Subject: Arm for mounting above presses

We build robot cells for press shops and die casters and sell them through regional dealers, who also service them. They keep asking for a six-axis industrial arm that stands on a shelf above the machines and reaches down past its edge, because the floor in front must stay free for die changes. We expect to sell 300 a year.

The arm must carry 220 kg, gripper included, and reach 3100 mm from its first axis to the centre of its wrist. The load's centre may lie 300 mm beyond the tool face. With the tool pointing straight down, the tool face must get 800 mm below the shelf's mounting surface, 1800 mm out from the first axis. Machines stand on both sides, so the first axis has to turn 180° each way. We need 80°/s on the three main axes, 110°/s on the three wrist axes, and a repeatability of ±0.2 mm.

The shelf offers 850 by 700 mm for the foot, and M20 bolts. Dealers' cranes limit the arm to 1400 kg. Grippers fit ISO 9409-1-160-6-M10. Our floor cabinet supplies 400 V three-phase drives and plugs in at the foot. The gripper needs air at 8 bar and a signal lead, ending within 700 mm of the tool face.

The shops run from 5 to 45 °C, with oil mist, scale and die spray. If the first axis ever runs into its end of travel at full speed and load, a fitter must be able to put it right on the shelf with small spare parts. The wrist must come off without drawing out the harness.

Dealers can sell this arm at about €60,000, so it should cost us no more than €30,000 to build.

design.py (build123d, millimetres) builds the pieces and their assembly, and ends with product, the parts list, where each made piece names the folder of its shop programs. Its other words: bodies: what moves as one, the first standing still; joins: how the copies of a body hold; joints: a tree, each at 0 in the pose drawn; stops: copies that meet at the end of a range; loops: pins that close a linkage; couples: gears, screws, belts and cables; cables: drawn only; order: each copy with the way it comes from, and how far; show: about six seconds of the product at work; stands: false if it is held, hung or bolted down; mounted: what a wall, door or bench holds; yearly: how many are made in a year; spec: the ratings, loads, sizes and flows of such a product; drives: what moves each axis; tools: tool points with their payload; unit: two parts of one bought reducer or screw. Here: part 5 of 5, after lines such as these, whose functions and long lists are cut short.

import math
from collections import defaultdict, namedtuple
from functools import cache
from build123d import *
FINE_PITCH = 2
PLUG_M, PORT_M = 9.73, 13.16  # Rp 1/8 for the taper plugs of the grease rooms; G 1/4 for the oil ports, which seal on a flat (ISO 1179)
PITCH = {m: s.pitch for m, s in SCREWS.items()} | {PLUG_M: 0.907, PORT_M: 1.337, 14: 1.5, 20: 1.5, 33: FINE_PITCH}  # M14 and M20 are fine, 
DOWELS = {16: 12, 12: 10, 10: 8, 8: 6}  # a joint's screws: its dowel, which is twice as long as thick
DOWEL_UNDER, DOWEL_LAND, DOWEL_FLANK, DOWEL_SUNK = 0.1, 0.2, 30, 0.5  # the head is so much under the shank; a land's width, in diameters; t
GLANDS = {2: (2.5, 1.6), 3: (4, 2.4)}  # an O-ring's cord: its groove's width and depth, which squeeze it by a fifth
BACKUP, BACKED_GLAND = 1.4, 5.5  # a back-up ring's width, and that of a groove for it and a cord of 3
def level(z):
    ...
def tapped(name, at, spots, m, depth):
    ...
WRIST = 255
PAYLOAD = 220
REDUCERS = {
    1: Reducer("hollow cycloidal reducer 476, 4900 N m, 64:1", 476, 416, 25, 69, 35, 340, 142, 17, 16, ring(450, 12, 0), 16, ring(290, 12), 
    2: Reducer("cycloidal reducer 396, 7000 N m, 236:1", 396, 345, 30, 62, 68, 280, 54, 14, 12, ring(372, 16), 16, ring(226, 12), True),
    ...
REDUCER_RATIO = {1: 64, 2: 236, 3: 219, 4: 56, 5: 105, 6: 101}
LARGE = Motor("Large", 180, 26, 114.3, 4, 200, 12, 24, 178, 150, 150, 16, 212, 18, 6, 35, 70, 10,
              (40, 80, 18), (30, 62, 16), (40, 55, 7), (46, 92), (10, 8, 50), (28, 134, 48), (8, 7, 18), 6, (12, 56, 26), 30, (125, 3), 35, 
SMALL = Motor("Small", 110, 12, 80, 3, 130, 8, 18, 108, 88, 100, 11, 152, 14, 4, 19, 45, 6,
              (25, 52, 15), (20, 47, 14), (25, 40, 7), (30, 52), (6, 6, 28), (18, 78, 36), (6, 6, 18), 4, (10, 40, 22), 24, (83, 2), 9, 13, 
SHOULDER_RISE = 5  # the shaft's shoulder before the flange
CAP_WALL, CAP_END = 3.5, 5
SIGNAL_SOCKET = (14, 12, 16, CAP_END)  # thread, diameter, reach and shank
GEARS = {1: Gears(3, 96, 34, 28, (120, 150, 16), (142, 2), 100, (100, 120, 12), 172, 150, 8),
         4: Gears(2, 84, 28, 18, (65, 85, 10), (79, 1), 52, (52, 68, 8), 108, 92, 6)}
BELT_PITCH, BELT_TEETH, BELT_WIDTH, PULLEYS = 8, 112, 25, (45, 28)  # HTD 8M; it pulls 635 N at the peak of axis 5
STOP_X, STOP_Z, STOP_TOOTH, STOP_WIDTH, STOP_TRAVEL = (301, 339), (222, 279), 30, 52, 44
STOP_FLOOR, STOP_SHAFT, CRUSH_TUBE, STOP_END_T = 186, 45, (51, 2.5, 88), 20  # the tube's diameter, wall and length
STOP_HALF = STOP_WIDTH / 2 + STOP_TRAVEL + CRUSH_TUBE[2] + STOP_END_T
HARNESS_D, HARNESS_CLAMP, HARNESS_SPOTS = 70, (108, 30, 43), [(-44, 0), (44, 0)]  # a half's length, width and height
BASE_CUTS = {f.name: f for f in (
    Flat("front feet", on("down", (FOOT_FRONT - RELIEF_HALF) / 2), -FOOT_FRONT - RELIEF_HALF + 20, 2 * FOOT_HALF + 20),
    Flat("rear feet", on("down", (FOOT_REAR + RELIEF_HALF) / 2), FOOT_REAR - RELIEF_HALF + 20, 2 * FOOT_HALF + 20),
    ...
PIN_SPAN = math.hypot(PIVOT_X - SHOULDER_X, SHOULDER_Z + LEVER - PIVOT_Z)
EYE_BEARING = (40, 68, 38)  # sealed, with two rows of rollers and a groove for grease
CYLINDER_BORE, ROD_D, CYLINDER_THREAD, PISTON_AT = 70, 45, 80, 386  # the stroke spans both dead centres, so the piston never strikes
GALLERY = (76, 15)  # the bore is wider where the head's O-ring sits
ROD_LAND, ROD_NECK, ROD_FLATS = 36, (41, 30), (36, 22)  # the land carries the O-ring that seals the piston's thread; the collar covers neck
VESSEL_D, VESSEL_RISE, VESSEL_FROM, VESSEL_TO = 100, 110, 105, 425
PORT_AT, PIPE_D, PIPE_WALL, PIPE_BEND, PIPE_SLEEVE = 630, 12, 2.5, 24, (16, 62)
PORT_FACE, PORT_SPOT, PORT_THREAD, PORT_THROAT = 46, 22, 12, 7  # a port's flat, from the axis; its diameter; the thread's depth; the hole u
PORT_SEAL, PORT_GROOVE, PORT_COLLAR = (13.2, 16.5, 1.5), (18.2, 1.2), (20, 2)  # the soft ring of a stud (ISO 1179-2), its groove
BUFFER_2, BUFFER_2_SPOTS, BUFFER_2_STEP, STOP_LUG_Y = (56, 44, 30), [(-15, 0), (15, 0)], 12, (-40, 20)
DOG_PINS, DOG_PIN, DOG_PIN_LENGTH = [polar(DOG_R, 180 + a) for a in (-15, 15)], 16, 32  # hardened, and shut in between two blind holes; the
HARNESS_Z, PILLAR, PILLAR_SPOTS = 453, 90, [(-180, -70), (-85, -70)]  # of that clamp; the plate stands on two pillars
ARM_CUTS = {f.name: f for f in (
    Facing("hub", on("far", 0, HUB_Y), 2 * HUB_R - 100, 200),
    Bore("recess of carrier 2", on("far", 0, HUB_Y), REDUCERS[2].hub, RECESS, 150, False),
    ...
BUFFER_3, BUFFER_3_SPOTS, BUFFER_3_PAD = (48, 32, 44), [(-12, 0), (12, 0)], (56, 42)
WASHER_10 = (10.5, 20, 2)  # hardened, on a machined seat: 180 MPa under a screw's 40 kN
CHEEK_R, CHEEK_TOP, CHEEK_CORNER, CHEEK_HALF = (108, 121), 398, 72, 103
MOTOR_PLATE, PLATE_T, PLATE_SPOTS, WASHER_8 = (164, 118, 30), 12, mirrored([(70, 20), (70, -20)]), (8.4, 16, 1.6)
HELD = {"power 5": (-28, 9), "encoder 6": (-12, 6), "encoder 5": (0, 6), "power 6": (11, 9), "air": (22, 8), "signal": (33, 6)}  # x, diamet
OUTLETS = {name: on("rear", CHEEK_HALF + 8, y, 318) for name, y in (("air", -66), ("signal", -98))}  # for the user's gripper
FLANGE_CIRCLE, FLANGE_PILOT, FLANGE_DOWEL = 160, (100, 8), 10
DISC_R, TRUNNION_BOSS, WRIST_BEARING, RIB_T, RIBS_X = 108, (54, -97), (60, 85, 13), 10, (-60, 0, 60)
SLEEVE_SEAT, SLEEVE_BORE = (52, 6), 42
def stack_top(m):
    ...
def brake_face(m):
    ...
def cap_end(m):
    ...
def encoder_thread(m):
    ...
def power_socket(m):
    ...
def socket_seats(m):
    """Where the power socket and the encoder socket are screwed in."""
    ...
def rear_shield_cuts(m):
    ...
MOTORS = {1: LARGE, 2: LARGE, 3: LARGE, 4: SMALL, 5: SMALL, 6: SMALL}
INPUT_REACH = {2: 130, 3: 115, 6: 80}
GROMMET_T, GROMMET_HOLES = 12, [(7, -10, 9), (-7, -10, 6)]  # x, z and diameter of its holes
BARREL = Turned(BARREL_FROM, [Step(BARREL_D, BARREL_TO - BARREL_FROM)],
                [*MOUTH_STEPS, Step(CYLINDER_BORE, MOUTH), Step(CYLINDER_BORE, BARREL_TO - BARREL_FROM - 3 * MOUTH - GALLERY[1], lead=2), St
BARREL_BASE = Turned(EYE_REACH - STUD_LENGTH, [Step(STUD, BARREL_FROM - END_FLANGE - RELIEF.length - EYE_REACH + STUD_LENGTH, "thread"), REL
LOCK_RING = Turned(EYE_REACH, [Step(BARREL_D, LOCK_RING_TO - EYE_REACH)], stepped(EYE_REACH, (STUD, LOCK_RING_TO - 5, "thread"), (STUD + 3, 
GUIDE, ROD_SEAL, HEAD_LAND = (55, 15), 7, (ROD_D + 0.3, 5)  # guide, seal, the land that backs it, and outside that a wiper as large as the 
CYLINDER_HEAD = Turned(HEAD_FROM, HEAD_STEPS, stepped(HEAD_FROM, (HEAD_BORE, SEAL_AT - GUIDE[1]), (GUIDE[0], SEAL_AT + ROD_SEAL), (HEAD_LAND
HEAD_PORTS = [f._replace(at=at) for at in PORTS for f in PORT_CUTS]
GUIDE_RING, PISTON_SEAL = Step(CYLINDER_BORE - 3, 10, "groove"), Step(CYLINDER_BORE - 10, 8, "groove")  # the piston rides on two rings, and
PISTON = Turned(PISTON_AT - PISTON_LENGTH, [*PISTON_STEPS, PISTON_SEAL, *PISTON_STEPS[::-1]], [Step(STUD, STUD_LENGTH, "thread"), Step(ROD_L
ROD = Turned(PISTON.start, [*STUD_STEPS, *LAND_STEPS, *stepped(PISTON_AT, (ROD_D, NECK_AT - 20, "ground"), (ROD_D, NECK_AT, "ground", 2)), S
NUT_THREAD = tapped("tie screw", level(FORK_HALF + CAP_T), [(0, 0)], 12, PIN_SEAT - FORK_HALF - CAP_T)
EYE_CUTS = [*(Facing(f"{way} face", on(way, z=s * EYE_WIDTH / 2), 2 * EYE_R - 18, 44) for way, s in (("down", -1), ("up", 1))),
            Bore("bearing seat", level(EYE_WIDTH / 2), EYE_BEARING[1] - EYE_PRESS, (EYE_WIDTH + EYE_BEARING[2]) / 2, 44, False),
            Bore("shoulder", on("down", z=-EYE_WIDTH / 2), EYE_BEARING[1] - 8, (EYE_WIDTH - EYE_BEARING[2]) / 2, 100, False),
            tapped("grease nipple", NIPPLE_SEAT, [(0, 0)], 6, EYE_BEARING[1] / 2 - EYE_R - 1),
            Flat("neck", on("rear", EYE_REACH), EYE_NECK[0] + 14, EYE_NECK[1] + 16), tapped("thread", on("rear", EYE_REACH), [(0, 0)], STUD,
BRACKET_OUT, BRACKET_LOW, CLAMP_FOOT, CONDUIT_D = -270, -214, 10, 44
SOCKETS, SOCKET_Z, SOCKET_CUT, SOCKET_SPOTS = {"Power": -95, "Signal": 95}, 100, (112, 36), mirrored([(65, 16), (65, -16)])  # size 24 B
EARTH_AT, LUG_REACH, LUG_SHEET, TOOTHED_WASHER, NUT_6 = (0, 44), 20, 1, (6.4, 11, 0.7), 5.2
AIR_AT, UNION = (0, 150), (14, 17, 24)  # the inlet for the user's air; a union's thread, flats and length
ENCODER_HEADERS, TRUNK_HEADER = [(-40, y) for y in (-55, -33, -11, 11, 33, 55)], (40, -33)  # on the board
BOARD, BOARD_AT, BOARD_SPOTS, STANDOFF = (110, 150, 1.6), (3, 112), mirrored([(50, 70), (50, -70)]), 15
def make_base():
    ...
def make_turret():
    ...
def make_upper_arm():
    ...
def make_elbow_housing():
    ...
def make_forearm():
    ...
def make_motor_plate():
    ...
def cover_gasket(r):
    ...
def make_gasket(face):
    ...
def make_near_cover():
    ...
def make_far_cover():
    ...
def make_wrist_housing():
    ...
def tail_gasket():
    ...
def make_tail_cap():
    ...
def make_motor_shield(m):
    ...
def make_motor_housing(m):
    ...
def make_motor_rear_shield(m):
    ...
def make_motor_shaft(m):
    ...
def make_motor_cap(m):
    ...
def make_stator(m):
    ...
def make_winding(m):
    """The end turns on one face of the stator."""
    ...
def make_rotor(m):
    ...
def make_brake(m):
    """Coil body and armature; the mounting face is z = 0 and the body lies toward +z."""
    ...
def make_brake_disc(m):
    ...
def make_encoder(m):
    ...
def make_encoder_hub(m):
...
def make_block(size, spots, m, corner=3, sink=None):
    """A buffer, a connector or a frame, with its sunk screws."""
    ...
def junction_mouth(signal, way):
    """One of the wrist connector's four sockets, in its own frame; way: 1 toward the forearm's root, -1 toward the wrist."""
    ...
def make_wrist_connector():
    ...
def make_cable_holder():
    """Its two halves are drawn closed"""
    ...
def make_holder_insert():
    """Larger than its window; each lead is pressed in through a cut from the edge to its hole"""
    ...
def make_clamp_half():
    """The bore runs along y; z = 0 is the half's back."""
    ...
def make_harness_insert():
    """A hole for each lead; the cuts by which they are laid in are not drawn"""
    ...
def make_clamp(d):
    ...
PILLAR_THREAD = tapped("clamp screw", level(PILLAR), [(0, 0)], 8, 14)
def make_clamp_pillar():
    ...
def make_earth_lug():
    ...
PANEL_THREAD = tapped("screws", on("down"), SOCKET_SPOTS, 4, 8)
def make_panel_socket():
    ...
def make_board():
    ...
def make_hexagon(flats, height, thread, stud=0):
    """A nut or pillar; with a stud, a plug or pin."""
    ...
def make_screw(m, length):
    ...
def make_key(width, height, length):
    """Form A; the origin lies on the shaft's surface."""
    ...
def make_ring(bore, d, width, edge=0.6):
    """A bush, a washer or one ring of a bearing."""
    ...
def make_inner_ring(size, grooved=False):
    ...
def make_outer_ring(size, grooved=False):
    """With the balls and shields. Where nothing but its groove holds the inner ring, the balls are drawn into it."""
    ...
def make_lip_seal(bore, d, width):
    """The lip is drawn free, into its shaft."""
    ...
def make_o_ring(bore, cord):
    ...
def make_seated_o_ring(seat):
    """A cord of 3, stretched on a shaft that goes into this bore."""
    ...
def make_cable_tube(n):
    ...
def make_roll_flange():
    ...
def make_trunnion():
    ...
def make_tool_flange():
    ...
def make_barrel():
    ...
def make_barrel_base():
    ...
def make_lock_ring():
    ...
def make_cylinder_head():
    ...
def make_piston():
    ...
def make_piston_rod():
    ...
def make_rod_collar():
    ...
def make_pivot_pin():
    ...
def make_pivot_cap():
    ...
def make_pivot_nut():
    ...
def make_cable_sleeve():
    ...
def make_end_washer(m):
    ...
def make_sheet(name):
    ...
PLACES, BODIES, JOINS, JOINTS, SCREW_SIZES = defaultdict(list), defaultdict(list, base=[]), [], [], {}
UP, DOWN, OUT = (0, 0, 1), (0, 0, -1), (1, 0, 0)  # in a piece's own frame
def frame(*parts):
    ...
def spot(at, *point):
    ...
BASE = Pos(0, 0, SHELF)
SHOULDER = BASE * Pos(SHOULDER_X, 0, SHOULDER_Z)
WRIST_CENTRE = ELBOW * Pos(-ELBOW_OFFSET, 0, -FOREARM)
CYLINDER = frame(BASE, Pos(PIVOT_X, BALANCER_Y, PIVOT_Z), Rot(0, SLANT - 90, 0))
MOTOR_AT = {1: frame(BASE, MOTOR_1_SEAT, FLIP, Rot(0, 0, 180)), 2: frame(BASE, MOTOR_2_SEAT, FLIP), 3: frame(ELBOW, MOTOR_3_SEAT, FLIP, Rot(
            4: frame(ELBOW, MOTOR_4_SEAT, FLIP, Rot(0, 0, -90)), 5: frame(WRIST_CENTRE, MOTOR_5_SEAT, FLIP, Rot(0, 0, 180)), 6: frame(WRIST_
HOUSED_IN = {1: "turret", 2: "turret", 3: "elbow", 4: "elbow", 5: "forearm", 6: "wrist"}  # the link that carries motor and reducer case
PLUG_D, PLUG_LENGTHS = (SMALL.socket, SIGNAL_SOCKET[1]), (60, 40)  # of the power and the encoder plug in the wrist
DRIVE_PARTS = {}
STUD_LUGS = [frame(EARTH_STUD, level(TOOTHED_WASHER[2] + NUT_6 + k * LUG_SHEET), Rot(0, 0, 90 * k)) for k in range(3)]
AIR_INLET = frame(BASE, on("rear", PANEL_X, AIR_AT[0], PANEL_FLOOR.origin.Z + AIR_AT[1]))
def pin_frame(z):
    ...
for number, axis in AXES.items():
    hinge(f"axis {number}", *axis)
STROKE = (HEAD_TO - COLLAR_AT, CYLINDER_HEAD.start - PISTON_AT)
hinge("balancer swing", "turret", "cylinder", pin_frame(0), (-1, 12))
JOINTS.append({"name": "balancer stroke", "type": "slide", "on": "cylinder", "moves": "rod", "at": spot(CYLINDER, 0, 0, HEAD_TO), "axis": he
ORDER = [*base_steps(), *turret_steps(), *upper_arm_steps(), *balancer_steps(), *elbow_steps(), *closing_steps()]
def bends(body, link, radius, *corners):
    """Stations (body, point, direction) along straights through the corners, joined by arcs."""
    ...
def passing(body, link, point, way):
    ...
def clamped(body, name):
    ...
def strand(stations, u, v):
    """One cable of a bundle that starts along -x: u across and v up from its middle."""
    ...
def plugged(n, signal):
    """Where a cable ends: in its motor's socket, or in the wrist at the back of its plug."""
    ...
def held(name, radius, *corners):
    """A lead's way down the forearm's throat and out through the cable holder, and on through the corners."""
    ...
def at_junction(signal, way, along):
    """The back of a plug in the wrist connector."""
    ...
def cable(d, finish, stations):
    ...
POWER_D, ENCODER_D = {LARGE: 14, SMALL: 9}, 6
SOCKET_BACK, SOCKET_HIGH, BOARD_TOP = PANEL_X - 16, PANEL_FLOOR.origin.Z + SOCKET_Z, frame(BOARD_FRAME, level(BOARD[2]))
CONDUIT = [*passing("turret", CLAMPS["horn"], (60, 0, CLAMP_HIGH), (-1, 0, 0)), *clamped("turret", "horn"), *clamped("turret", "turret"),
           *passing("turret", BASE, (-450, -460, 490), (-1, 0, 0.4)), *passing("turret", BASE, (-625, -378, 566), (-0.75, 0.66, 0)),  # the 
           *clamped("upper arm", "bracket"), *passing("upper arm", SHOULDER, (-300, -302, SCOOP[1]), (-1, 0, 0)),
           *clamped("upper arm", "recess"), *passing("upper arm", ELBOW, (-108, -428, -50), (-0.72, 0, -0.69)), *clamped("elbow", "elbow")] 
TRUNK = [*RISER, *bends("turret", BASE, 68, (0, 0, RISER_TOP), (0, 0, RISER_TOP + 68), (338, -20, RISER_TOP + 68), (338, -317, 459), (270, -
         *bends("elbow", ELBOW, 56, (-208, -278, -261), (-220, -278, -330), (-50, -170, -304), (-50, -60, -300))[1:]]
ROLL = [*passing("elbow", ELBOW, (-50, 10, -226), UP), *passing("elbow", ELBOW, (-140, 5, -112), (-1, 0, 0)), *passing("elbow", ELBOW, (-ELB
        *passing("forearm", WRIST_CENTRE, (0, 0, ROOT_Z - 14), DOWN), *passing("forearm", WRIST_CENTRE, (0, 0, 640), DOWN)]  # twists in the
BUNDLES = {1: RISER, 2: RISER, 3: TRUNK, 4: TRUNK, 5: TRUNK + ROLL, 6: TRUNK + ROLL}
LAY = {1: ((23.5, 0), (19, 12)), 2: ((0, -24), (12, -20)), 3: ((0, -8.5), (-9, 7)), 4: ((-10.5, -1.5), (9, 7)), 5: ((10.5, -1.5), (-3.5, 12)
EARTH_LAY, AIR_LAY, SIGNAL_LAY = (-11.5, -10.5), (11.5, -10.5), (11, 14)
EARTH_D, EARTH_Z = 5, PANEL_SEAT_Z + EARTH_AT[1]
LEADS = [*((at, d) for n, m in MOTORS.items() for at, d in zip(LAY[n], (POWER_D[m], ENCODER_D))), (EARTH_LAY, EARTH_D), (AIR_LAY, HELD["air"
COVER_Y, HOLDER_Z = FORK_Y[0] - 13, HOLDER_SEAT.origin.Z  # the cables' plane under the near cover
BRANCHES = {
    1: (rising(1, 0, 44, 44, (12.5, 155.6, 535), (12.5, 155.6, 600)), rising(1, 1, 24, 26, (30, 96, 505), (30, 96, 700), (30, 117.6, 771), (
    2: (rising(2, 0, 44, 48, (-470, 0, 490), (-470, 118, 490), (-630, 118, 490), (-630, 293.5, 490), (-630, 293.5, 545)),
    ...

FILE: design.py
def wrist_lead(signal):
    """From the wrist connector to motor 6. It lies loose in a loop round the trunnion, whose 460 of length take the twist of axis 5."""
    x, z, d = GROMMET_HOLES[signal]
    left, r, y = ((-69, 28, -60), (-80, 42, -68))[signal]
    right, middle = x + 2 * r, z + 28
    loop = [("forearm", left, middle, DOWN), ("forearm", (left + right) / 2, middle - (right - left) / 2, OUT), ("wrist", right, middle, UP), ("wrist", x + r, middle + r, (-1, 0, 0))]
    inside = [(0, y, 129), (0, -30, 129)] if signal else [(x, y, 40), (40, -52, 90), (40, -52, 148), (67, 0, 148), (67, 0, 116)]
    return cable(d, ("black rubber", "dark grey plastic")[signal], [*at_junction(signal, -1, UP), *(s for body, u, v, way in loop for s in passing(body, WRIST_CENTRE, (u, COVER_Y, v), way)),
                 *bends("wrist", WRIST_CENTRE, 3 * d + 1, (x, COVER_Y, middle + 1), (x, COVER_Y, z), (x, y, z), *inside)[:-1], *plugged(6, signal)])


def user_lines():
    """Air and signals for the gripper, from the connector panel to the forearm's outlets."""
    starts = {"air": passing("base", AIR_INLET, (0, 0, -7), DOWN), "signal": passing("base", BASE, (SOCKET_BACK, 60, SOCKET_HIGH), (-1, 0, 0))}
    return [cable(HELD[name][1], finish, starts[name] + strand(TRUNK + ROLL, *lay) +
                  held(name, 3 * HELD[name][1] + 1, (COVER_Y, HOLDER_Z), (x, COVER_Y, at.origin.Z), (x, at.origin.Y, at.origin.Z), (at.origin.X - 6, at.origin.Y, at.origin.Z)))
            for (name, at), lay, x, finish in zip(OUTLETS.items(), (AIR_LAY, SIGNAL_LAY), (60, 70), ("#2d5fa8 plastic", "dark grey plastic"))]


def motor_cables(n):
    pin, (u, v) = passing("base", BASE, (SOCKET_BACK, SOCKETS["Power"] + 18 * (n - 3.5), SOCKET_HIGH), (-1, 0, 0)), ENCODER_HEADERS[n - 1]
    header = [*passing("base", frame(BASE, BOARD_TOP), (u, v, 0), UP), *passing("base", frame(BASE, BOARD_TOP), (u + 30, v + 25, 42), (1, 1, 0))]
    return [cable(d, finish, start + strand(BUNDLES[n], *LAY[n][k]) + BRANCHES[n][k] + plugged(n, k) * (n != 6))
            for k, (d, finish, start) in enumerate(((POWER_D[MOTORS[n]], "black rubber", pin), (ENCODER_D, "dark grey plastic", header)))]


def motor_leads(n):
    """Inside a motor, from its sockets to the winding, the brake and the encoder."""
    m, seat = MOTORS[n], socket_seats(MOTORS[n])[0].origin.Z
    x, coil, brake = m.stator / 2 + 1, (m.stator + m.rotor[1]) / 4 - 1, rear_shield_cuts(m)["brake leads"].spots[0][0]
    y, end = socket_seats(m)[1].origin.Y, cap_end(m) + CAP_END
    return [cable(3, "red plastic", bends(HOUSED_IN[n], MOTOR_AT[n], 9.2, (x, 0, seat - 1), (coil, 0, seat - 1), (coil, 0, stack_top(m) - m.stack - m.coil))),
            cable(2, "blue plastic", bends(HOUSED_IN[n], MOTOR_AT[n], 7, (x, 0, seat - 4), (brake, 0, seat - 4), (brake, 0, brake_face(m)))),
            cable(2.5, "dark grey plastic", bends(HOUSED_IN[n], MOTOR_AT[n], 8, (0, y, end), (0, y, end + 15), (0, -m.encoder[1] / 2, end + 15)))]


def earth_wires():
    """From the power socket to the panel's stud, and from there to the two links that no motor earths."""
    supply, up, down = (bends("base", lug, 16, (LUG_REACH, 0, 3.6), (LUG_REACH + 18, 0, 3.6), (LUG_REACH + 18, 0, 28)) for lug in STUD_LUGS)
    lugs = [passing(body, frame(link, cuts["earth screw"].at), (LUG_REACH, 0, 3.6), (-1, 0, 0)) for body, link, cuts in (("base", BASE, BASE_CUTS), ("upper arm", SHOULDER, ARM_CUTS))]
    arm = TRUNK[:TRUNK.index(clamped("upper arm", "recess")[-1]) + 1]
    return [cable(EARTH_D, "#7fa523 plastic", run) for run in (supply + bends("base", BASE, 16, (700, -38, EARTH_Z), (676, -38, EARTH_Z), (676, -42, EARTH_Z + 42), (SOCKET_BACK, -42, EARTH_Z + 42))[1:],
                                                               down + passing("base", BASE, (570, -75, 40), (-1, -0.1, 0)) + passing("base", BASE, (200, -90, 110), (-1, -0.1, 0.3)) + lugs[0],
                                                               up + strand(arm, *EARTH_LAY) + lugs[1])]


TRUNK_AT = spot(BOARD_TOP, *TRUNK_HEADER)
CABLES = [*(c for n in MOTORS for c in motor_cables(n)), *(c for n in MOTORS for c in motor_leads(n)), cable(CONDUIT_D, "black plastic", CONDUIT),
          cable(12, "dark grey plastic", bends("base", BASE, 45, (SOCKET_BACK, TRUNK_AT[1], SOCKET_HIGH), (*TRUNK_AT[:2], SOCKET_HIGH), TRUNK_AT)),
          wrist_lead(0), wrist_lead(1), *user_lines(), *earth_wires()]


# ================================================================ list of pieces
GREY, TURQUOISE, BLACK = "#b8b9be paint", "#3fa9b7 paint", "#26272a paint"


def threads(*patterns):
    return [{"male": False, "d": f.d, "pitch": PITCH[f.d], "from": spot(frame(f.at), u, v, 0), "to": spot(frame(f.at), u, v, -abs(f.depth))} for f in patterns for u, v in f.spots]


def stud(d, length):
    return [{"male": True, "d": d, "pitch": PITCH[d], "from": [0, 0, 0], "to": [0, 0, -length]}]


def coupling(d, male):
    """The thread of the nut that locks a plug in an angled socket, drawn on the plug's nose"""
    return {"male": male, "d": d - 4, "pitch": 1}


def socket_threads(thread, d, reach, shank):
    return [*stud(thread, shank), coupling(d, False) | {"from": [reach, 0, d / 2 + 1], "to": [reach - 8, 0, d / 2 + 1]}]


def cable_plug(name, d, grams):
    return bought(name, grams, "zinc", "nickel", threads=[coupling(d, True) | {"from": [0, 0, 0], "to": [0, 0, -7]}])


def turned_threads(t):
    found = []
    for steps, male in ((t.outside, True), (t.inside, False)):
        z = t.start
        for s in steps:
            found += [{"male": male, "d": s.d, "pitch": FINE_PITCH, "from": [0, 0, z], "to": [0, 0, z + s.length]}] * (s.kind == "thread")
            z += s.length
    return found


def made(material, finish, *names, **more):
    return {name: {"folder": name.lower().replace(" ", "_"), "material": material, "finish": finish, **more} for name in names}


def bought(name, grams, material="steel", finish="steel", **more):
    return {"bought": name, "grams": round(grams, 1), "material": material, "finish": finish, **more}


def ring_grams(bore, d, width, density):
    return math.pi / 4 * (d * d - bore * bore) * width * density / 1000


def o_ring(name, d):
    return bought(name, 0.03 * d, "rubber NBR", "black rubber")


def motor_pieces(m):
    servo = f"frameless servo motor {m.stator} x {m.stack}, 400 V {m.amps} A, {m.torque} N m, {m.kw} kW at 3000 rpm"
    brake, encoder = f"spring-applied brake {m.brake[1]}, 24 V, {m.hold} N m", f"multi-turn absolute encoder {m.encoder[1]}, 23 bit, 5 V"
    return made("aluminium A356", BLACK, f"{m.name} motor shield") | made("aluminium 6061-T6", "black anodised aluminium", f"{m.name} motor housing") | \
        made("steel C45", "blackened steel", f"{m.name} rear shield", f"{m.name} end washer") | made("alloy steel 42CrMo4", "steel", f"{m.name} motor shaft") | \
        made("PA6-GF30", "black plastic", f"{m.name} motor cap") | {
            f"{m.name} stator": bought(servo, ring_grams(m.rotor[1], m.stator, m.stack, 7.2)),
            f"{m.name} winding": bought(servo, ring_grams(m.rotor[1] + 4, m.stator - 8, m.coil, 6), "copper", "copper"),
            f"{m.name} rotor": bought(servo, ring_grams(*m.rotor, m.stack, 7.5), finish="dark grey paint"),
            f"{m.name} brake": bought(brake, ring_grams(*m.brake, 6.8), finish="zinc steel", threads=threads(encoder_thread(m))),
            f"{m.name} brake disc": bought(brake, ring_grams(*m.brake[:2], 4, 5), finish="#6b4a2f paint"),
            f"{m.name} encoder": bought(encoder, ring_grams(*m.encoder, 1.8), "aluminium", "#2d5fa8 plastic"), f"{m.name} encoder hub": bought(encoder, m.encoder[0] + 2),
            f"{m.name} motor O-ring": o_ring("O-ring {}x{}".format(*m.o_ring), m.o_ring[0]),
            f"{m.name} power socket": bought(f"angled motor socket {m.socket}, 4 + 2 poles, 630 V {3 * m.amps} A", 6 * m.socket, "zinc", "nickel", threads=socket_threads(*power_socket(m)))}


def reducer_pieces(n):
    r, size = REDUCERS[n], main_bearings(REDUCERS[n])[0]
    length = r.front + r.back
    third, bore, reach = ("centre gear", GEARS[n].tube + 4, length + 20) if n in GEARS else ("input gear", 0.7 * r.bore, INPUT_REACH[n]) if n in INPUT_REACH else ("input shaft", 0, 66)
    return {f"Reducer {n} case": bought(r.name, ring_grams(r.hub + 2, r.body, length - 12, 7.6) + ring_grams(r.body, r.od, r.flange, 7.2), finish=GREY, threads=threads(case_thread(r)) * (n == 2)),
            f"Reducer {n} carrier": bought(r.name, ring_grams(r.bore, r.hub, length, 7.3), threads=[] if r.through else threads(carrier_holes(r))),
            f"Reducer {n} main bearing": bought(r.name, ring_grams(r.hub + 2 - size, r.hub + 2 + size, size, 6.5), finish="chrome"),
            f"Reducer {n} seal": bought(r.name, ring_grams(r.hub, r.hub + 14, 8, 1.2), "rubber FKM", "#7a3b22 plastic"),
            **{f"Reducer {n} {name}": o_ring(r.name, d) for name, d in (("O-ring", r.body), ("face O-ring", face_ring(r))) if d},
            f"Reducer {n} {third}": bought(r.name, ring_grams(bore, r.bore - 2, reach, 7.8), threads=threads(*([centre_gear_thread(n)] if n in GEARS else [INPUT_5_THREAD] * (n == 5))))}


BEARINGS = {LARGE.front: "6208", LARGE.rear: "6206", SMALL.front: "6205", SMALL.rear: "6204", GEARS[1].bearing: "61824", GEARS[4].bearing: "61813", WRIST_BEARING: "61912-2RS"}
LIP_SEALS = (LARGE.seal, SMALL.seal, GEARS[1].seal, GEARS[4].seal)
KEYS = (LARGE.key, LARGE.brake_key, SMALL.key, SMALL.brake_key)
PIECES = {
    **made("ductile iron", TURQUOISE, "Base"), **made("ductile iron", GREY, "Turret", "Upper arm", "Elbow housing", "Wrist housing"),
    **made("aluminium A356", GREY, "Forearm", "Near cover", "Far cover", "Tail cap"),
    **made("steel DC01", GREY, "Turret box", "Turret box side", "Shoulder box", "Shoulder box side", "Elbow box", "Elbow box corner"), **made("steel DC01", TURQUOISE, "Hood", "Connector panel", "Hatch"), **made("steel DC01", BLACK, "Conduit bracket", "Harness hanger"),
    **made("case-hardening steel 16MnCr5", "steel", "Wheel 1", "Wheel 4", "Pinion 1", "Pinion 4"), **made("aluminium 6061-T6", "aluminium", "Cable tube 1", "Cable tube 4"),
    **made("aluminium 6061-T6", "aluminium", "Motor plate", "Cable sleeve"), **made("rubber NBR", "black rubber", "Near gasket", "Far gasket", "Tail gasket"),
    **made("steel C45", GREY, "Roll flange"), **made("steel C45", "blackened steel", "Trunnion", "Tool flange", "Pivot cap", "Rod collar", "Stop end"),
    **made("alloy steel 42CrMo4", "blackened steel", "Stop block"), **made("alloy steel 42CrMo4", BLACK, "Stop dog"), **made("mild steel S235", "blackened steel", "Crush tube"),
    **made("steel C45", "blackened steel", "Pivot nut", threads=threads(NUT_THREAD)), **made("steel C45", BLACK, "Lock ring", threads=turned_threads(LOCK_RING)),
    **made("alloy steel 42CrMo4", "steel", "Pivot pin"), **made("ductile iron", BLACK, "Eye", threads=threads(EYE_CUTS[-3], EYE_CUTS[-1])), **made("mild steel S235", BLACK, "Saddle", "Upper pipe", "Lower pipe"),
    **made("structural steel S355", BLACK, "Barrel", threads=turned_threads(BARREL)), **made("steel C45", BLACK, "Barrel base", threads=turned_threads(BARREL_BASE)),
    **made("steel C45", BLACK, "Cylinder head", threads=turned_threads(CYLINDER_HEAD) + threads(*(f for f in HEAD_PORTS if f.name == "port"))), **made("steel C45", "steel", "Piston", threads=turned_threads(PISTON)),
    **made("alloy steel 42CrMo4", "blackened steel", "Piston rod", threads=turned_threads(ROD)), **made("FR4", "green", "Battery board"),
    **motor_pieces(LARGE), **motor_pieces(SMALL), **{name: piece for n in REDUCERS for name, piece in reducer_pieces(n).items()},
    **{"Bearing {}x{} {}".format(*size[:2], part): bought(f"BEARING {code}", share * ring_grams(*size, 5.4), finish="chrome") for size, code in BEARINGS.items() for part, share in (("inner", 0.35), ("outer", 0.65))},
    **{"Bearing {}x{} {}".format(*EYE_BEARING[:2], part): bought("sealed double-row roller bearing NNF 5008, {}x{}x{}".format(*EYE_BEARING), grams, finish="chrome") for part, grams in (("inner", 180), ("outer", 350))},
    **{"Lip seal {}x{}".format(*size): bought("radial shaft seal DIN 3760 {}x{}x{}".format(*size), ring_grams(*size, 1.6), "rubber FKM", "#7a3b22 plastic") for size in LIP_SEALS},
    **{"Key {}x{}x{}".format(*size): bought("parallel key DIN 6885 A {}x{}x{}".format(*size), math.prod(size) * 0.0075) for size in KEYS},
    **{name: {"bought": "ISO4762 M{}x{}".format(*size), "finish": "zinc steel"} for name, size in SCREW_SIZES.items()},
    **{f"Dowel {d}x{2 * d}": bought(f"hardened diamond locating pin, shank {d} p6, head {d - DOWEL_UNDER:g}, {2 * d} long", ring_grams(0, d, 2 * d, 6.3)) for d in DOWELS.values()},
    "Nut M6": {"bought": "ISO4032 M6"}, "Nut M8": {"bought": "ISO4032 M8"}, "Nut M14": {"bought": "ISO4035 M14x1.5"}, "Washer M8": {"bought": "ISO7089 M8"}, "Washer M10": {"bought": "ISO7089 M10"},
    "Toothed washer": bought("toothed lock washer DIN 6797 A 6.4", 0.3, finish="zinc steel"),
    "Earth lug": bought("ring cable lug 10 mm2, M6", 4, "copper", "copper"),
    "Clamp pillar": bought(f"hexagon spacer stud M8x{PILLAR}", 100, finish="zinc steel", threads=stud(8, 12) + threads(PILLAR_THREAD)),
    "Harness clamp half": bought(f"half of an aluminium block clamp, bore {HARNESS_D}", 205, "aluminium", "aluminium"),
    "Harness insert": bought(f"slit rubber insert {HARNESS_D} for a block clamp, {len(LEADS)} leads", 140, "rubber NBR", "black rubber"),
    "Cable holder": bought("split cable entry frame with slit rubber insert, 6 leads", 26, "PA6-GF30", "dark grey plastic"),
    "Holder insert": bought("split cable entry frame with slit rubber insert, 6 leads", 16, "rubber NBR", "black rubber"),
    "Standoff": bought(f"aluminium round spacer M3 x {STANDOFF}, threaded, outside 6", 0.9, "aluminium", "aluminium", threads=threads(tapped("", level(STANDOFF), [(0, 0)], 3, -STANDOFF))),
    "Split grommet": bought(f"split sealing insert {SLEEVE_BORE}, for cables of 9 and 6", 20, "rubber NBR", "black rubber"),
    "Wrist connector": bought(f"feed-through block for motor plugs {SMALL.socket}, 4 + 2 poles 630 V, and M12 plugs, 8 poles", 150, "PA6-GF30", "dark grey plastic",
                              threads=[coupling(d, False) | {"from": spot(frame(junction_mouth(k, way))), "to": spot(frame(junction_mouth(k, way)), 0, 0, -8)} for k, d in enumerate(PLUG_D) for way in (1, -1)]),
    "Power plug": cable_plug(f"motor plug {SMALL.socket}, 4 + 2 poles, 630 V", SMALL.socket, 90), "Encoder plug": cable_plug("encoder plug M12, 8 poles", SIGNAL_SOCKET[1], 20),
    "User socket": bought("angled socket M12, 8 poles, 24 V 2 A", 25, "zinc", "nickel", threads=stud(SIGNAL_SOCKET[0], SIGNAL_SOCKET[3])),
    "Air union": bought("push-in bulkhead union for hose 8, M14x1.5, 10 bar", 22, "brass", "nickel", threads=stud(UNION[0], UNION[2] - 10)),
    "Encoder socket": bought("angled encoder socket M12, 8 poles", 25, "zinc", "nickel", threads=socket_threads(*SIGNAL_SOCKET)),
    "Power socket": bought("heavy-duty socket 24 B, modular, 9 x 70 A 690 V + 12 x 16 A 500 V + 12 x 10 A + PE", 620, "aluminium", "dark grey paint", threads=threads(PANEL_THREAD)),
    "Signal socket": bought("heavy-duty socket 24 B, 46 x 5 A", 540, "aluminium", "dark grey paint", threads=threads(PANEL_THREAD)),
    "Stop shaft": bought(f"ground and chromed shaft {STOP_SHAFT} f7 x {2 * STOP_HALF:g}, 42CrMo4 quenched and tempered", 4440, finish="chrome"),
    "Dog pin": bought(f"hardened dowel DIN 6325 {DOG_PIN}x{DOG_PIN_LENGTH}", 50),
    "Shoulder buffer": bought("polyurethane buffer {}x{}x{}, 95 Shore A, on a steel plate of 6".format(*BUFFER_2), 175, "TPU", "black rubber"),
    "Elbow buffer": bought("steel stop block {}x{}x{} with a bonded polyurethane face".format(*BUFFER_3), 360, finish="black rubber"),
    "Conduit clamp": bought("snap-in clamp for corrugated conduit 44", 30, "PA6", "black plastic"),
    "Taper plug": bought("taper screw plug DIN 909 R 1/8", 6, finish="zinc steel", threads=stud(PLUG_M, 8)), "Zeroing pin": bought("hexagon spacer stud M8x20", 22, finish="zinc steel", threads=stud(8, 9)),
    "Motor pulley": bought(f"toothed pulley HTD {PULLEYS[1]}-{BELT_PITCH}M-{BELT_WIDTH} with flanges, hard anodised 7075, bored and keyed", 300, "aluminium", "aluminium"),
    "Reducer pulley": bought(f"toothed pulley HTD {PULLEYS[0]}-{BELT_PITCH}M-{BELT_WIDTH}, hard anodised 7075, bored and keyed", 660, "aluminium", "aluminium"),
    "Belt": bought(f"toothed belt HTD {BELT_TEETH * BELT_PITCH}-{BELT_PITCH}M-{BELT_WIDTH}", 125, "rubber", "black rubber"),
    "Accumulator": bought("hydraulic bladder accumulator 1.8 l, 450 bar, nitrogen at 92 bar, with burst disc", 6800, finish=BLACK, threads=threads(*VESSEL_THREADS)),
    "Pipe fitting": bought("cutting-ring stud coupling DIN 2353 12S, G 1/4 to ISO 1179-2, 630 bar", 55, finish="blackened steel", threads=stud(PORT_M, PORT_THREAD - 0.5)),
    "Port seal": bought("profile sealing ring DIN 3869 for G 1/4, 90 Shore A", 0.2, "rubber NBR", "black rubber"),
    "Pipe sleeve": bought("rubber sleeve {}x{}x{}".format(PIPE_D, *PIPE_SLEEVE), 7, "rubber NBR", "black rubber"),
    "Pressure gauge": bought("pressure gauge 50, 600 bar, G 1/4 to ISO 1179-2", 130, finish=BLACK, threads=stud(PORT_M, PORT_THREAD - 0.5)),
    "Filling valve": bought("filling coupling M16x2 with check valve, G 1/4 to ISO 1179-2, 630 bar", 70, finish="blackened steel", threads=stud(PORT_M, PORT_THREAD - 0.5)),
    "Breather": bought("sintered bronze breather filter M5", 2, "bronze", "bronze", threads=stud(5, 5)),
    "Grease nipple": bought("grease nipple M6, DIN 71412 A, straight", 3.1, finish="zinc steel", threads=stud(GREASE_NIPPLE_D, GREASE_NIPPLE_DEEP)),
    "Rod guide": bought(f"bronze bush {ROD_D}x{GUIDE[0]}x{GUIDE[1]}", 100, "bronze", "bronze"),
    "Rod seal": bought(f"hydraulic rod seal {ROD_D}x{GUIDE[0]}x{ROD_SEAL} with back-up ring, 500 bar", 7, "TPU", "#2d5fa8 plastic"),
    "Rod wiper": bought(f"rod wiper in a steel case {ROD_D}x{GUIDE[0]}x{ROD_SEAL}", 12, "TPU", "black rubber"),
    "Piston seal": bought(f"hydraulic piston seal {CYLINDER_BORE}x{PISTON_SEAL.d}x{PISTON_SEAL.length} with back-up rings, 500 bar", 10, "TPU", "#2d5fa8 plastic"),
    "Guide ring": bought(f"split piston guide ring {CYLINDER_BORE}x{GUIDE_RING.d}x9.7, PTFE and bronze", 9, "PTFE", "#6b4a2f plastic", flexible=True),
    **{f"{name} O-ring": o_ring(f"O-ring {bore}x3, 90 Shore A", bore) for name, bore in (("Cylinder", 70), ("Piston", 30))},
    **{f"{name} back-up ring": bought(f"slit back-up ring {d - 2 * GLANDS[3][1]:g}x{d}x{BACKUP}", 0.022 * d, "PTFE", "white plastic", flexible=True) for name, d in (("Cylinder", GALLERY[0]), ("Piston", ROD_LAND))},
    **{f"Tube O-ring {n}": o_ring(f"O-ring {bore}x3", bore) for n, bore in ((1, 98), (4, 50))}}


def placed(name, piece):
    return [at * piece for at in PLACES[name]]


if __name__ == "__main__":
    assembly = Compound(children=[
        *placed("Base", make_base()),  # Base
        *placed("Turret", make_turret()),  # Turret
        *placed("Upper arm", make_upper_arm()),  # Upper arm
        *placed("Elbow housing", make_elbow_housing()),  # Elbow housing
        *placed("Wrist housing", make_wrist_housing()),  # Wrist housing
        *placed("Forearm", make_forearm()),  # Forearm
        *placed("Near cover", make_near_cover()),  # Near cover
        *placed("Far cover", make_far_cover()),  # Far cover
        *placed("Tail cap", make_tail_cap()),  # Tail cap
        *placed("Turret box", make_sheet("turret box")),  # Turret box
        *placed("Turret box side", make_sheet("turret box side")),  # Turret box side
        *placed("Shoulder box", make_sheet("shoulder box")),  # Shoulder box
        *placed("Shoulder box side", make_sheet("shoulder box side")),  # Shoulder box side
        *placed("Elbow box", make_sheet("elbow box")),  # Elbow box
        *placed("Elbow box corner", make_sheet("elbow box corner")),  # Elbow box corner
        *placed("Hood", make_sheet("hood")),  # Hood
        *placed("Connector panel", make_sheet("panel")),  # Connector panel
        *placed("Hatch", make_sheet("hatch")),  # Hatch
        *placed("Conduit bracket", make_sheet("bracket")),  # Conduit bracket
        *placed("Harness hanger", make_sheet("hanger")),  # Harness hanger
        *placed("Wheel 1", make_wheel(1)),  # Wheel 1
        *placed("Wheel 4", make_wheel(4)),  # Wheel 4
        *placed("Pinion 1", make_pinion(1)),  # Pinion 1
        *placed("Pinion 4", make_pinion(4)),  # Pinion 4
        *placed("Cable tube 1", make_cable_tube(1)),  # Cable tube 1
        *placed("Cable tube 4", make_cable_tube(4)),  # Cable tube 4
        *placed("Motor plate", make_motor_plate()),  # Motor plate
        *placed("Near gasket", make_gasket(cover_gasket(CHEEK_R[0]))),  # Near gasket
        *placed("Far gasket", make_gasket(cover_gasket(CHEEK_R[1]))),  # Far gasket

        *placed("Tail gasket", make_gasket(tail_gasket())),  # Tail gasket
        *placed("Cable sleeve", make_cable_sleeve()),  # Cable sleeve
        *placed("Roll flange", make_roll_flange()),  # Roll flange
        *placed("Trunnion", make_trunnion()),  # Trunnion
        *placed("Tool flange", make_tool_flange()),  # Tool flange
        *placed("Pivot cap", make_pivot_cap()),  # Pivot cap
        *placed("Pivot nut", make_pivot_nut()),  # Pivot nut
        *placed("Rod collar", make_rod_collar()),  # Rod collar
        *placed("Stop dog", make_stop_dog()),  # Stop dog
        *placed("Stop block", make_stop_block()),  # Stop block
        *placed("Stop end", make_stop_end()),  # Stop end
        *placed("Crush tube", make_crush_tube()),  # Crush tube
        *placed("Pivot pin", make_pivot_pin()),  # Pivot pin
        *placed("Eye", make_eye()),  # Eye
        *placed("Saddle", make_saddle()),  # Saddle
        *placed("Upper pipe", make_pipe("Upper")),  # Upper pipe
        *placed("Lower pipe", make_pipe("Lower")),  # Lower pipe
        *placed("Barrel", make_barrel()),  # Barrel
        *placed("Barrel base", make_barrel_base()),  # Barrel base
        *placed("Lock ring", make_lock_ring()),  # Lock ring
        *placed("Cylinder head", make_cylinder_head()),  # Cylinder head
        *placed("Piston", make_piston()),  # Piston
        *placed("Piston rod", make_piston_rod()),  # Piston rod
        *placed("Battery board", make_board()),  # Battery board
        *placed("Large motor shield", make_motor_shield(LARGE)),  # Large motor shield
        *placed("Large motor housing", make_motor_housing(LARGE)),  # Large motor housing
        *placed("Large rear shield", make_motor_rear_shield(LARGE)),  # Large rear shield
        *placed("Large end washer", make_end_washer(LARGE)),  # Large end washer
        *placed("Large motor shaft", make_motor_shaft(LARGE)),  # Large motor shaft
        *placed("Large motor cap", make_motor_cap(LARGE)),  # Large motor cap
        *placed("Large stator", make_stator(LARGE)),  # Large stator
        *placed("Large winding", make_winding(LARGE)),  # Large winding
        *placed("Large rotor", make_rotor(LARGE)),  # Large rotor
        *placed("Large brake", make_brake(LARGE)),  # Large brake
        *placed("Large brake disc", make_brake_disc(LARGE)),  # Large brake disc
        *placed("Large encoder", make_encoder(LARGE)),  # Large encoder
        *placed("Large encoder hub", make_encoder_hub(LARGE)),  # Large encoder hub
        *placed("Large motor O-ring", make_o_ring(*LARGE.o_ring)),  # Large motor O-ring
        *placed("Large power socket", make_angled_socket(*power_socket(LARGE))),  # Large power socket
        *placed("Small motor shield", make_motor_shield(SMALL)),  # Small motor shield
        *placed("Small motor housing", make_motor_housing(SMALL)),  # Small motor housing
        *placed("Small rear shield", make_motor_rear_shield(SMALL)),  # Small rear shield
        *placed("Small end washer", make_end_washer(SMALL)),  # Small end washer
        *placed("Small motor shaft", make_motor_shaft(SMALL)),  # Small motor shaft
        *placed("Small motor cap", make_motor_cap(SMALL)),  # Small motor cap
        *placed("Small stator", make_stator(SMALL)),  # Small stator
        *placed("Small winding", make_winding(SMALL)),  # Small winding
        *placed("Small rotor", make_rotor(SMALL)),  # Small rotor
        *placed("Small brake", make_brake(SMALL)),  # Small brake
        *placed("Small brake disc", make_brake_disc(SMALL)),  # Small brake disc
        *placed("Small encoder", make_encoder(SMALL)),  # Small encoder
        *placed("Small encoder hub", make_encoder_hub(SMALL)),  # Small encoder hub
        *placed("Small motor O-ring", make_o_ring(*SMALL.o_ring)),  # Small motor O-ring
        *placed("Small power socket", make_angled_socket(*power_socket(SMALL))),  # Small power socket
        *placed("Reducer 1 case", make_reducer_case(REDUCERS[1])),  # Reducer 1 case
        *placed("Reducer 1 carrier", make_reducer_carrier(REDUCERS[1])),  # Reducer 1 carrier
        *placed("Reducer 1 main bearing", make_main_bearing(REDUCERS[1])),  # Reducer 1 main bearing
        *placed("Reducer 1 seal", make_reducer_seal(REDUCERS[1])),  # Reducer 1 seal
        *placed("Reducer 1 O-ring", make_reducer_o_ring(REDUCERS[1])),  # Reducer 1 O-ring
        *placed("Reducer 1 face O-ring", make_face_o_ring(REDUCERS[1])),  # Reducer 1 face O-ring
        *placed("Reducer 1 centre gear", make_centre_gear(1)),  # Reducer 1 centre gear
        *placed("Reducer 2 case", make_reducer_case(REDUCERS[2])),  # Reducer 2 case
        *placed("Reducer 2 carrier", make_reducer_carrier(REDUCERS[2])),  # Reducer 2 carrier
        *placed("Reducer 2 main bearing", make_main_bearing(REDUCERS[2])),  # Reducer 2 main bearing
        *placed("Reducer 2 seal", make_reducer_seal(REDUCERS[2])),  # Reducer 2 seal
        *placed("Reducer 2 O-ring", make_reducer_o_ring(REDUCERS[2])),  # Reducer 2 O-ring
        *placed("Reducer 2 face O-ring", make_face_o_ring(REDUCERS[2])),  # Reducer 2 face O-ring
        *placed("Reducer 2 input gear", make_input_gear(2)),  # Reducer 2 input gear
        *placed("Reducer 3 case", make_reducer_case(REDUCERS[3])),  # Reducer 3 case
        *placed("Reducer 3 carrier", make_reducer_carrier(REDUCERS[3])),  # Reducer 3 carrier
        *placed("Reducer 3 main bearing", make_main_bearing(REDUCERS[3])),  # Reducer 3 main bearing
        *placed("Reducer 3 seal", make_reducer_seal(REDUCERS[3])),  # Reducer 3 seal
        *placed("Reducer 3 O-ring", make_reducer_o_ring(REDUCERS[3])),  # Reducer 3 O-ring
        *placed("Reducer 3 input gear", make_input_gear(3)),  # Reducer 3 input gear
        *placed("Reducer 4 case", make_reducer_case(REDUCERS[4])),  # Reducer 4 case
        *placed("Reducer 4 carrier", make_reducer_carrier(REDUCERS[4])),  # Reducer 4 carrier
        *placed("Reducer 4 main bearing", make_main_bearing(REDUCERS[4])),  # Reducer 4 main bearing
        *placed("Reducer 4 seal", make_reducer_seal(REDUCERS[4])),  # Reducer 4 seal
        *placed("Reducer 4 O-ring", make_reducer_o_ring(REDUCERS[4])),  # Reducer 4 O-ring
        *placed("Reducer 4 face O-ring", make_face_o_ring(REDUCERS[4])),  # Reducer 4 face O-ring
        *placed("Reducer 4 centre gear", make_centre_gear(4)),  # Reducer 4 centre gear
        *placed("Reducer 5 case", make_reducer_case(REDUCERS[5])),  # Reducer 5 case
        *placed("Reducer 5 carrier", make_reducer_carrier(REDUCERS[5])),  # Reducer 5 carrier
        *placed("Reducer 5 main bearing", make_main_bearing(REDUCERS[5])),  # Reducer 5 main bearing
        *placed("Reducer 5 seal", make_reducer_seal(REDUCERS[5])),  # Reducer 5 seal
        *placed("Reducer 5 O-ring", make_reducer_o_ring(REDUCERS[5])),  # Reducer 5 O-ring
        *placed("Reducer 5 face O-ring", make_face_o_ring(REDUCERS[5])),  # Reducer 5 face O-ring
        *placed("Reducer 5 input shaft", make_input_shaft()),  # Reducer 5 input shaft
        *placed("Reducer 6 case", make_reducer_case(REDUCERS[6])),  # Reducer 6 case
        *placed("Reducer 6 carrier", make_reducer_carrier(REDUCERS[6])),  # Reducer 6 carrier
        *placed("Reducer 6 main bearing", make_main_bearing(REDUCERS[6])),  # Reducer 6 main bearing
        *placed("Reducer 6 seal", make_reducer_seal(REDUCERS[6])),  # Reducer 6 seal
        *placed("Reducer 6 O-ring", make_reducer_o_ring(REDUCERS[6])),  # Reducer 6 O-ring
        *placed("Reducer 6 input gear", make_input_gear(6)),  # Reducer 6 input gear
        *placed("Bearing 40x80 inner", make_inner_ring(LARGE.front)),  # Bearing 40x80 inner
        *placed("Bearing 40x80 outer", make_outer_ring(LARGE.front)),  # Bearing 40x80 outer
        *placed("Bearing 30x62 inner", make_inner_ring(LARGE.rear)),  # Bearing 30x62 inner
        *placed("Bearing 30x62 outer", make_outer_ring(LARGE.rear)),  # Bearing 30x62 outer
        *placed("Bearing 25x52 inner", make_inner_ring(SMALL.front)),  # Bearing 25x52 inner
        *placed("Bearing 25x52 outer", make_outer_ring(SMALL.front)),  # Bearing 25x52 outer
        *placed("Bearing 20x47 inner", make_inner_ring(SMALL.rear)),  # Bearing 20x47 inner
        *placed("Bearing 20x47 outer", make_outer_ring(SMALL.rear)),  # Bearing 20x47 outer
        *placed("Bearing 120x150 inner", make_inner_ring(GEARS[1].bearing)),  # Bearing 120x150 inner
        *placed("Bearing 120x150 outer", make_outer_ring(GEARS[1].bearing)),  # Bearing 120x150 outer
        *placed("Bearing 65x85 inner", make_inner_ring(GEARS[4].bearing)),  # Bearing 65x85 inner
        *placed("Bearing 65x85 outer", make_outer_ring(GEARS[4].bearing)),  # Bearing 65x85 outer
        *placed("Bearing 60x85 inner", make_inner_ring(WRIST_BEARING, True)),  # Bearing 60x85 inner
        *placed("Bearing 60x85 outer", make_outer_ring(WRIST_BEARING, True)),  # Bearing 60x85 outer
        *placed("Bearing 40x68 inner", make_inner_ring(EYE_BEARING)),  # Bearing 40x68 inner
        *placed("Bearing 40x68 outer", make_outer_ring(EYE_BEARING)),  # Bearing 40x68 outer
        *placed("Lip seal 40x55", make_lip_seal(*LARGE.seal)),  # Lip seal 40x55
        *placed("Lip seal 25x40", make_lip_seal(*SMALL.seal)),  # Lip seal 25x40
        *placed("Lip seal 100x120", make_lip_seal(*GEARS[1].seal)),  # Lip seal 100x120
        *placed("Lip seal 52x68", make_lip_seal(*GEARS[4].seal)),  # Lip seal 52x68
        *placed("Key 10x8x50", make_key(*LARGE.key)),  # Key 10x8x50
        *placed("Key 8x7x18", make_key(*LARGE.brake_key)),  # Key 8x7x18
        *placed("Key 6x6x28", make_key(*SMALL.key)),  # Key 6x6x28
        *placed("Key 6x6x18", make_key(*SMALL.brake_key)),  # Key 6x6x18
        *placed("Nut M6", make_hexagon(10, NUT_6, 6)),  # Nut M6
        *placed("Nut M8", make_hexagon(13, 6.8, 8)),  # Nut M8
        *placed("Nut M14", make_hexagon(21, 7, UNION[0])),  # Nut M14
        *placed("Washer M8", make_ring(*WASHER_8, 0)),  # Washer M8
        *placed("Washer M10", make_ring(*WASHER_10, 0)),  # Washer M10
        *placed("Toothed washer", make_ring(*TOOTHED_WASHER, 0)),  # Toothed washer
        *placed("Dowel 6x12", make_dowel(6)),  # Dowel 6x12
        *placed("Dowel 8x16", make_dowel(8)),  # Dowel 8x16
        *placed("Dowel 10x20", make_dowel(10)),  # Dowel 10x20
        *placed("Dowel 12x24", make_dowel(12)),  # Dowel 12x24
        *placed("Earth lug", make_earth_lug()),  # Earth lug
        *placed("Clamp pillar", make_clamp_pillar()),  # Clamp pillar
        *placed("Harness clamp half", make_clamp_half()),  # Harness clamp half
        *placed("Harness insert", make_harness_insert()),  # Harness insert
        *placed("Cable holder", make_cable_holder()),  # Cable holder
        *placed("Holder insert", make_holder_insert()),  # Holder insert
        *placed("Standoff", make_ring(3, 6, STANDOFF, 0)),  # Standoff
        *placed("Split grommet", make_split_grommet()),  # Split grommet
        *placed("Wrist connector", make_wrist_connector()),  # Wrist connector
        *placed("Power plug", make_cable_plug(SMALL.socket, PLUG_LENGTHS[0])),  # Power plug
        *placed("Encoder plug", make_cable_plug(SIGNAL_SOCKET[1], PLUG_LENGTHS[1])),  # Encoder plug
        *placed("User socket", make_angled_socket(*SIGNAL_SOCKET)),  # User socket
        *placed("Air union", make_union()),  # Air union
        *placed("Encoder socket", make_angled_socket(*SIGNAL_SOCKET)),  # Encoder socket
        *placed("Power socket", make_panel_socket()),  # Power socket
        *placed("Signal socket", make_panel_socket()),  # Signal socket
        *placed("Stop shaft", make_pin(STOP_SHAFT - 0.04, 2 * STOP_HALF - 0.4, 1)),  # Stop shaft
        *placed("Dog pin", make_pin(DOG_PIN, DOG_PIN_LENGTH, 1.5)),  # Dog pin
        *placed("Shoulder buffer", make_block(BUFFER_2, BUFFER_2_SPOTS, 6)),  # Shoulder buffer
        *placed("Elbow buffer", make_block(BUFFER_3, BUFFER_3_SPOTS, 12)),  # Elbow buffer
        *placed("Conduit clamp", make_clamp(CONDUIT_D)),  # Conduit clamp
        *placed("Taper plug", make_hexagon(7, 4.5, PLUG_M, 8)),  # Taper plug
        *placed("Zeroing pin", make_hexagon(13, 20, 8, 9)),  # Zeroing pin
        *placed("Motor pulley", make_pulley(PULLEYS[1], SHOULDER_RISE, 3.5)),  # Motor pulley
        *placed("Reducer pulley", make_pulley(PULLEYS[0], PULLEY_LOW, 0)),  # Reducer pulley
        *placed("Belt", make_belt()),  # Belt
        *placed("Accumulator", make_accumulator()),  # Accumulator
        *placed("Pipe fitting", make_pipe_fitting()),  # Pipe fitting
        *placed("Port seal", make_ring(*PORT_SEAL, 0)),  # Port seal
        *placed("Pipe sleeve", make_ring(PIPE_D - 0.4, *PIPE_SLEEVE, 0)),  # Pipe sleeve
        *placed("Pressure gauge", make_gauge()),  # Pressure gauge
        *placed("Filling valve", make_filling_valve()),  # Filling valve
        *placed("Breather", make_hexagon(8, 4, 5, 5)),  # Breather
        *placed("Grease nipple", make_grease_nipple()),  # Grease nipple
        *placed("Rod guide", make_ring(ROD_D + 0.06, *GUIDE)),  # Rod guide
        *placed("Rod seal", make_ring(ROD_D - 1.6, GUIDE[0], ROD_SEAL - 0.2)),  # Rod seal
        *placed("Rod wiper", make_ring(ROD_D - 1, GUIDE[0], ROD_SEAL)),  # Rod wiper
        *placed("Piston seal", make_ring(PISTON_SEAL.d, CYLINDER_BORE + 1.6, PISTON_SEAL.length - 0.2)),  # Piston seal
        *placed("Guide ring", make_ring(GUIDE_RING.d, CYLINDER_BORE - 0.05, GUIDE_RING.length - 0.3, 0)),  # Guide ring
        *placed("Cylinder O-ring", make_seated_o_ring(GALLERY[0])),  # Cylinder O-ring
        *placed("Piston O-ring", make_seated_o_ring(ROD_LAND)),  # Piston O-ring
        *placed("Cylinder back-up ring", make_backup_ring(GALLERY[0])),  # Cylinder back-up ring
        *placed("Piston back-up ring", make_backup_ring(ROD_LAND)),  # Piston back-up ring
        *placed("Tube O-ring 1", make_seated_o_ring(GEARS[1].tube + 4)),  # Tube O-ring 1
        *placed("Tube O-ring 4", make_seated_o_ring(GEARS[4].tube + 4)),  # Tube O-ring 4
        *placed("Screw M3x6", make_screw(3, 6)),  # Screw M3x6
        *placed("Screw M3x8", make_screw(3, 8)),  # Screw M3x8
        *placed("Screw M4x8", make_screw(4, 8)),  # Screw M4x8
        *placed("Screw M4x10", make_screw(4, 10)),  # Screw M4x10
        *placed("Screw M4x16", make_screw(4, 16)),  # Screw M4x16
        *placed("Screw M4x20", make_screw(4, 20)),  # Screw M4x20
        *placed("Screw M4x35", make_screw(4, 35)),  # Screw M4x35
        *placed("Screw M5x12", make_screw(5, 12)),  # Screw M5x12
        *placed("Screw M5x16", make_screw(5, 16)),  # Screw M5x16
        *placed("Screw M5x30", make_screw(5, 30)),  # Screw M5x30
        *placed("Screw M6x8", make_screw(6, 8)),  # Screw M6x8
        *placed("Screw M6x12", make_screw(6, 12)),  # Screw M6x12
        *placed("Screw M6x16", make_screw(6, 16)),  # Screw M6x16
        *placed("Screw M6x20", make_screw(6, 20)),  # Screw M6x20
        *placed("Screw M6x25", make_screw(6, 25)),  # Screw M6x25
        *placed("Screw M6x50", make_screw(6, 50)),  # Screw M6x50
        *placed("Screw M8x12", make_screw(8, 12)),  # Screw M8x12
        *placed("Screw M8x16", make_screw(8, 16)),  # Screw M8x16
        *placed("Screw M8x25", make_screw(8, 25)),  # Screw M8x25
        *placed("Screw M8x30", make_screw(8, 30)),  # Screw M8x30
        *placed("Screw M8x35", make_screw(8, 35)),  # Screw M8x35
        *placed("Screw M8x100", make_screw(8, 100)),  # Screw M8x100
        *placed("Screw M10x25", make_screw(10, 25)),  # Screw M10x25
        *placed("Screw M10x30", make_screw(10, 30)),  # Screw M10x30
        *placed("Screw M10x35", make_screw(10, 35)),  # Screw M10x35
        *placed("Screw M10x50", make_screw(10, 50)),  # Screw M10x50
        *placed("Screw M10x70", make_screw(10, 70)),  # Screw M10x70
        *placed("Screw M12x30", make_screw(12, 30)),  # Screw M12x30
        *placed("Screw M12x35", make_screw(12, 35)),  # Screw M12x35
        *placed("Screw M12x40", make_screw(12, 40)),  # Screw M12x40
        *placed("Screw M12x45", make_screw(12, 45)),  # Screw M12x45
        *placed("Screw M12x50", make_screw(12, 50)),  # Screw M12x50
        *placed("Screw M12x110", make_screw(12, 110)),  # Screw M12x110
        *placed("Screw M12x160", make_screw(12, 160)),  # Screw M12x160
        *placed("Screw M16x45", make_screw(16, 45)),  # Screw M16x45
        *placed("Screw M16x60", make_screw(16, 60)),  # Screw M16x60
        *placed("Screw M16x130", make_screw(16, 130)),  # Screw M16x130
    ])

# Rated and peak torque in N m at the joint, and speed in degrees a second: the motor through its gearing at 85 %, or the reducer's rating if that is less.
# Stretched out and loaded, the arm asks 11.5 kN m of axis 2. The balancer, filled to 135 bar with the arm level, pulls 30 kN and carries 6.0 kN m of it;
# over the whole range the motor is left with 6.0 kN m at most, or 6.7 with the load's centre 300 off the flange. The oil stands at 98 bar with the arm upright,
# where the accumulator still holds 0.1 l, and at 209 with the arm lowest; a fast move from the one to the other gives 341 bar, or 377 at 45 C.
# Through their gearing and its friction, the brakes hold about three times the weight's torque.
RATINGS = {1: (4900, 12250, 100), 2: (7000, 17000, 90), 3: (4900, 12250, 95), 4: (1280, 3500, 130), 5: (1280, 3250, 125), 6: (770, 1950, 200)}
product = {
    "name": "Shelf-mounted six-axis industrial arm, 220 kg, 3100 mm",
    "yearly": 300,
    "pieces": PIECES,
    "bodies": dict(BODIES),
    # The screws are class 12.9. All threads are set in medium thread locker, which also seals those that run into a grease room.
    "joins": JOINS,
    "joints": JOINTS,
    "stops": [*({"joint": "balancer stroke", "at": end, "between": [copy, "Cylinder head-1"]} for end, copy in zip(STROKE, ("Rod collar-1", "Piston-1"))),
              *({"joint": "stop block", "at": end, "between": ["Stop block-1", f"Crush tube-{k + 1}"]} for k, end in enumerate((-STOP_TRAVEL, STOP_TRAVEL)))],
    "loops": [{"between": ["rod", "upper arm"], "at": spot(pin_frame(PIN_SPAN)), "axis": [0, 1, 0]}],
    "couples": [
        *({"follows": f"motor {n}", "drive": f"axis {n}", "ratio": REDUCER_RATIO[n], "between": [f"Reducer {n} input gear-1", f"Reducer {n} carrier-1"], "unit": True} for n in INPUT_REACH),
        *({"follows": f"centre gear {n}", "drive": f"axis {n}", "ratio": REDUCER_RATIO[n], "between": [f"Reducer {n} centre gear-1", f"Reducer {n} carrier-1"], "unit": True} for n in GEARS),
        *({"follows": f"motor {n}", "drive": f"centre gear {n}", "ratio": g.wheel / g.pinion, "between": [f"Pinion {n}-1", f"Wheel {n}-1"]} for n, g in GEARS.items()),
        {"follows": "input shaft 5", "drive": "axis 5", "ratio": REDUCER_RATIO[5], "between": ["Reducer 5 input shaft-1", "Reducer 5 carrier-1"], "unit": True},
        {"follows": "motor 5", "drive": "input shaft 5", "between": ["Motor pulley-1", "Reducer pulley-1"], "belt": "Belt-1"}],
    "drives": [{"joint": f"axis {n}", "by": DRIVE_PARTS[n], "rated": rated, "peak": peak, "speed": speed, "brake": True} for n, (rated, peak, speed) in RATINGS.items()],
    "tools": [{"on": "Tool flange-1", "at": spot(WRIST_CENTRE, 0, 0, -WRIST), "payload_kg": PAYLOAD}],
    # The control cabinet feeds the power socket and the signal socket on the connector panel.
    # 400 V three-phase from its six servo amplifiers: 25 A (62 A peak) to each of motors 1 to 3 by cables of 14, 4 x 4 mm2; 7 A (18 A peak) to motors 4 to 6 by cables of 9, 4 x 1.5 mm2.
    # 24 V, 5 A from its six brake outputs: two cores in each motor's cable; 1 A a large brake and 0.5 A a small one. They close when it is cut.
    # 5 V, 0.9 A and six RS-485 pairs from its encoder inputs: by the cable of 12 to the battery board, and from there by a cable of 6 to each encoder.
    # 3.6 V from the cell on the battery board keeps the encoders' turn counts while the cabinet is off.
    # 24 V, 2 A and six signals for the user's gripper, by a cable of 6 to the socket on the forearm; its air, 10 bar at most, runs in a hose of 8 beside it.
    # The leads of motor 6 part at the wrist connector, so that the wrist comes off without the harness.
    # Protective earth, 10 mm2, from the power socket to the panel's stud and on to base and upper arm; the other links have it by their motors' fourth core.
    # The cabinet fuses each of these rails; the cell has a fuse, a diode and a resistor on the board.
    # The stop buttons are on cabinet and pendant: they open the amplifiers' contactors and the brake supply.
    "cables": CABLES,
    "order": ORDER,
    "show": [{"move": {"axis 1": -35, "axis 2": 6, "axis 3": 30, "axis 5": -36}, "seconds": 1},
             {"move": {"axis 1": -10, "axis 2": 62, "axis 3": -20, "axis 5": -42, "axis 6": 90}, "seconds": 1.3},
             {"move": {"axis 1": 70, "axis 2": 25, "axis 3": 45, "axis 4": 90, "axis 5": 60, "axis 6": 180}, "seconds": 1.5},
             {"move": {"axis 1": 50, "axis 2": -16, "axis 3": 90, "axis 4": 0, "axis 5": -74, "axis 6": 90}, "seconds": 1.3},
             {"move": {"axis 1": 20, "axis 2": 14, "axis 3": 10, "axis 5": -24, "axis 6": 30}, "seconds": 1.1},
             {"move": {"axis 1": 0, "axis 2": 0, "axis 3": 0, "axis 5": 0, "axis 6": 0}, "seconds": 0.7}],
    "stands": False,
    "mounted": ["Base-1"],
    "spec": {"grams": 1270000, "volts": 400, "mates": [["Tool flange-1", f"PCD {FLANGE_CIRCLE}"]],
             "loads": [{"in": "Barrel-1", "bar": 400}, {"on": "Tool flange-1", "newtons": round(9.81 * PAYLOAD), "way": [0, 0, -1]}],
             "flows": [{"of": "oil", "bar": 135, "in": spot(CYLINDER, (ROD_D + CYLINDER_BORE) / 4, 0, PISTON_AT + 60), "out": spot(CYLINDER, VESSEL_RISE, 0, VESSEL_TO - 40), "bore": 5}]},
}
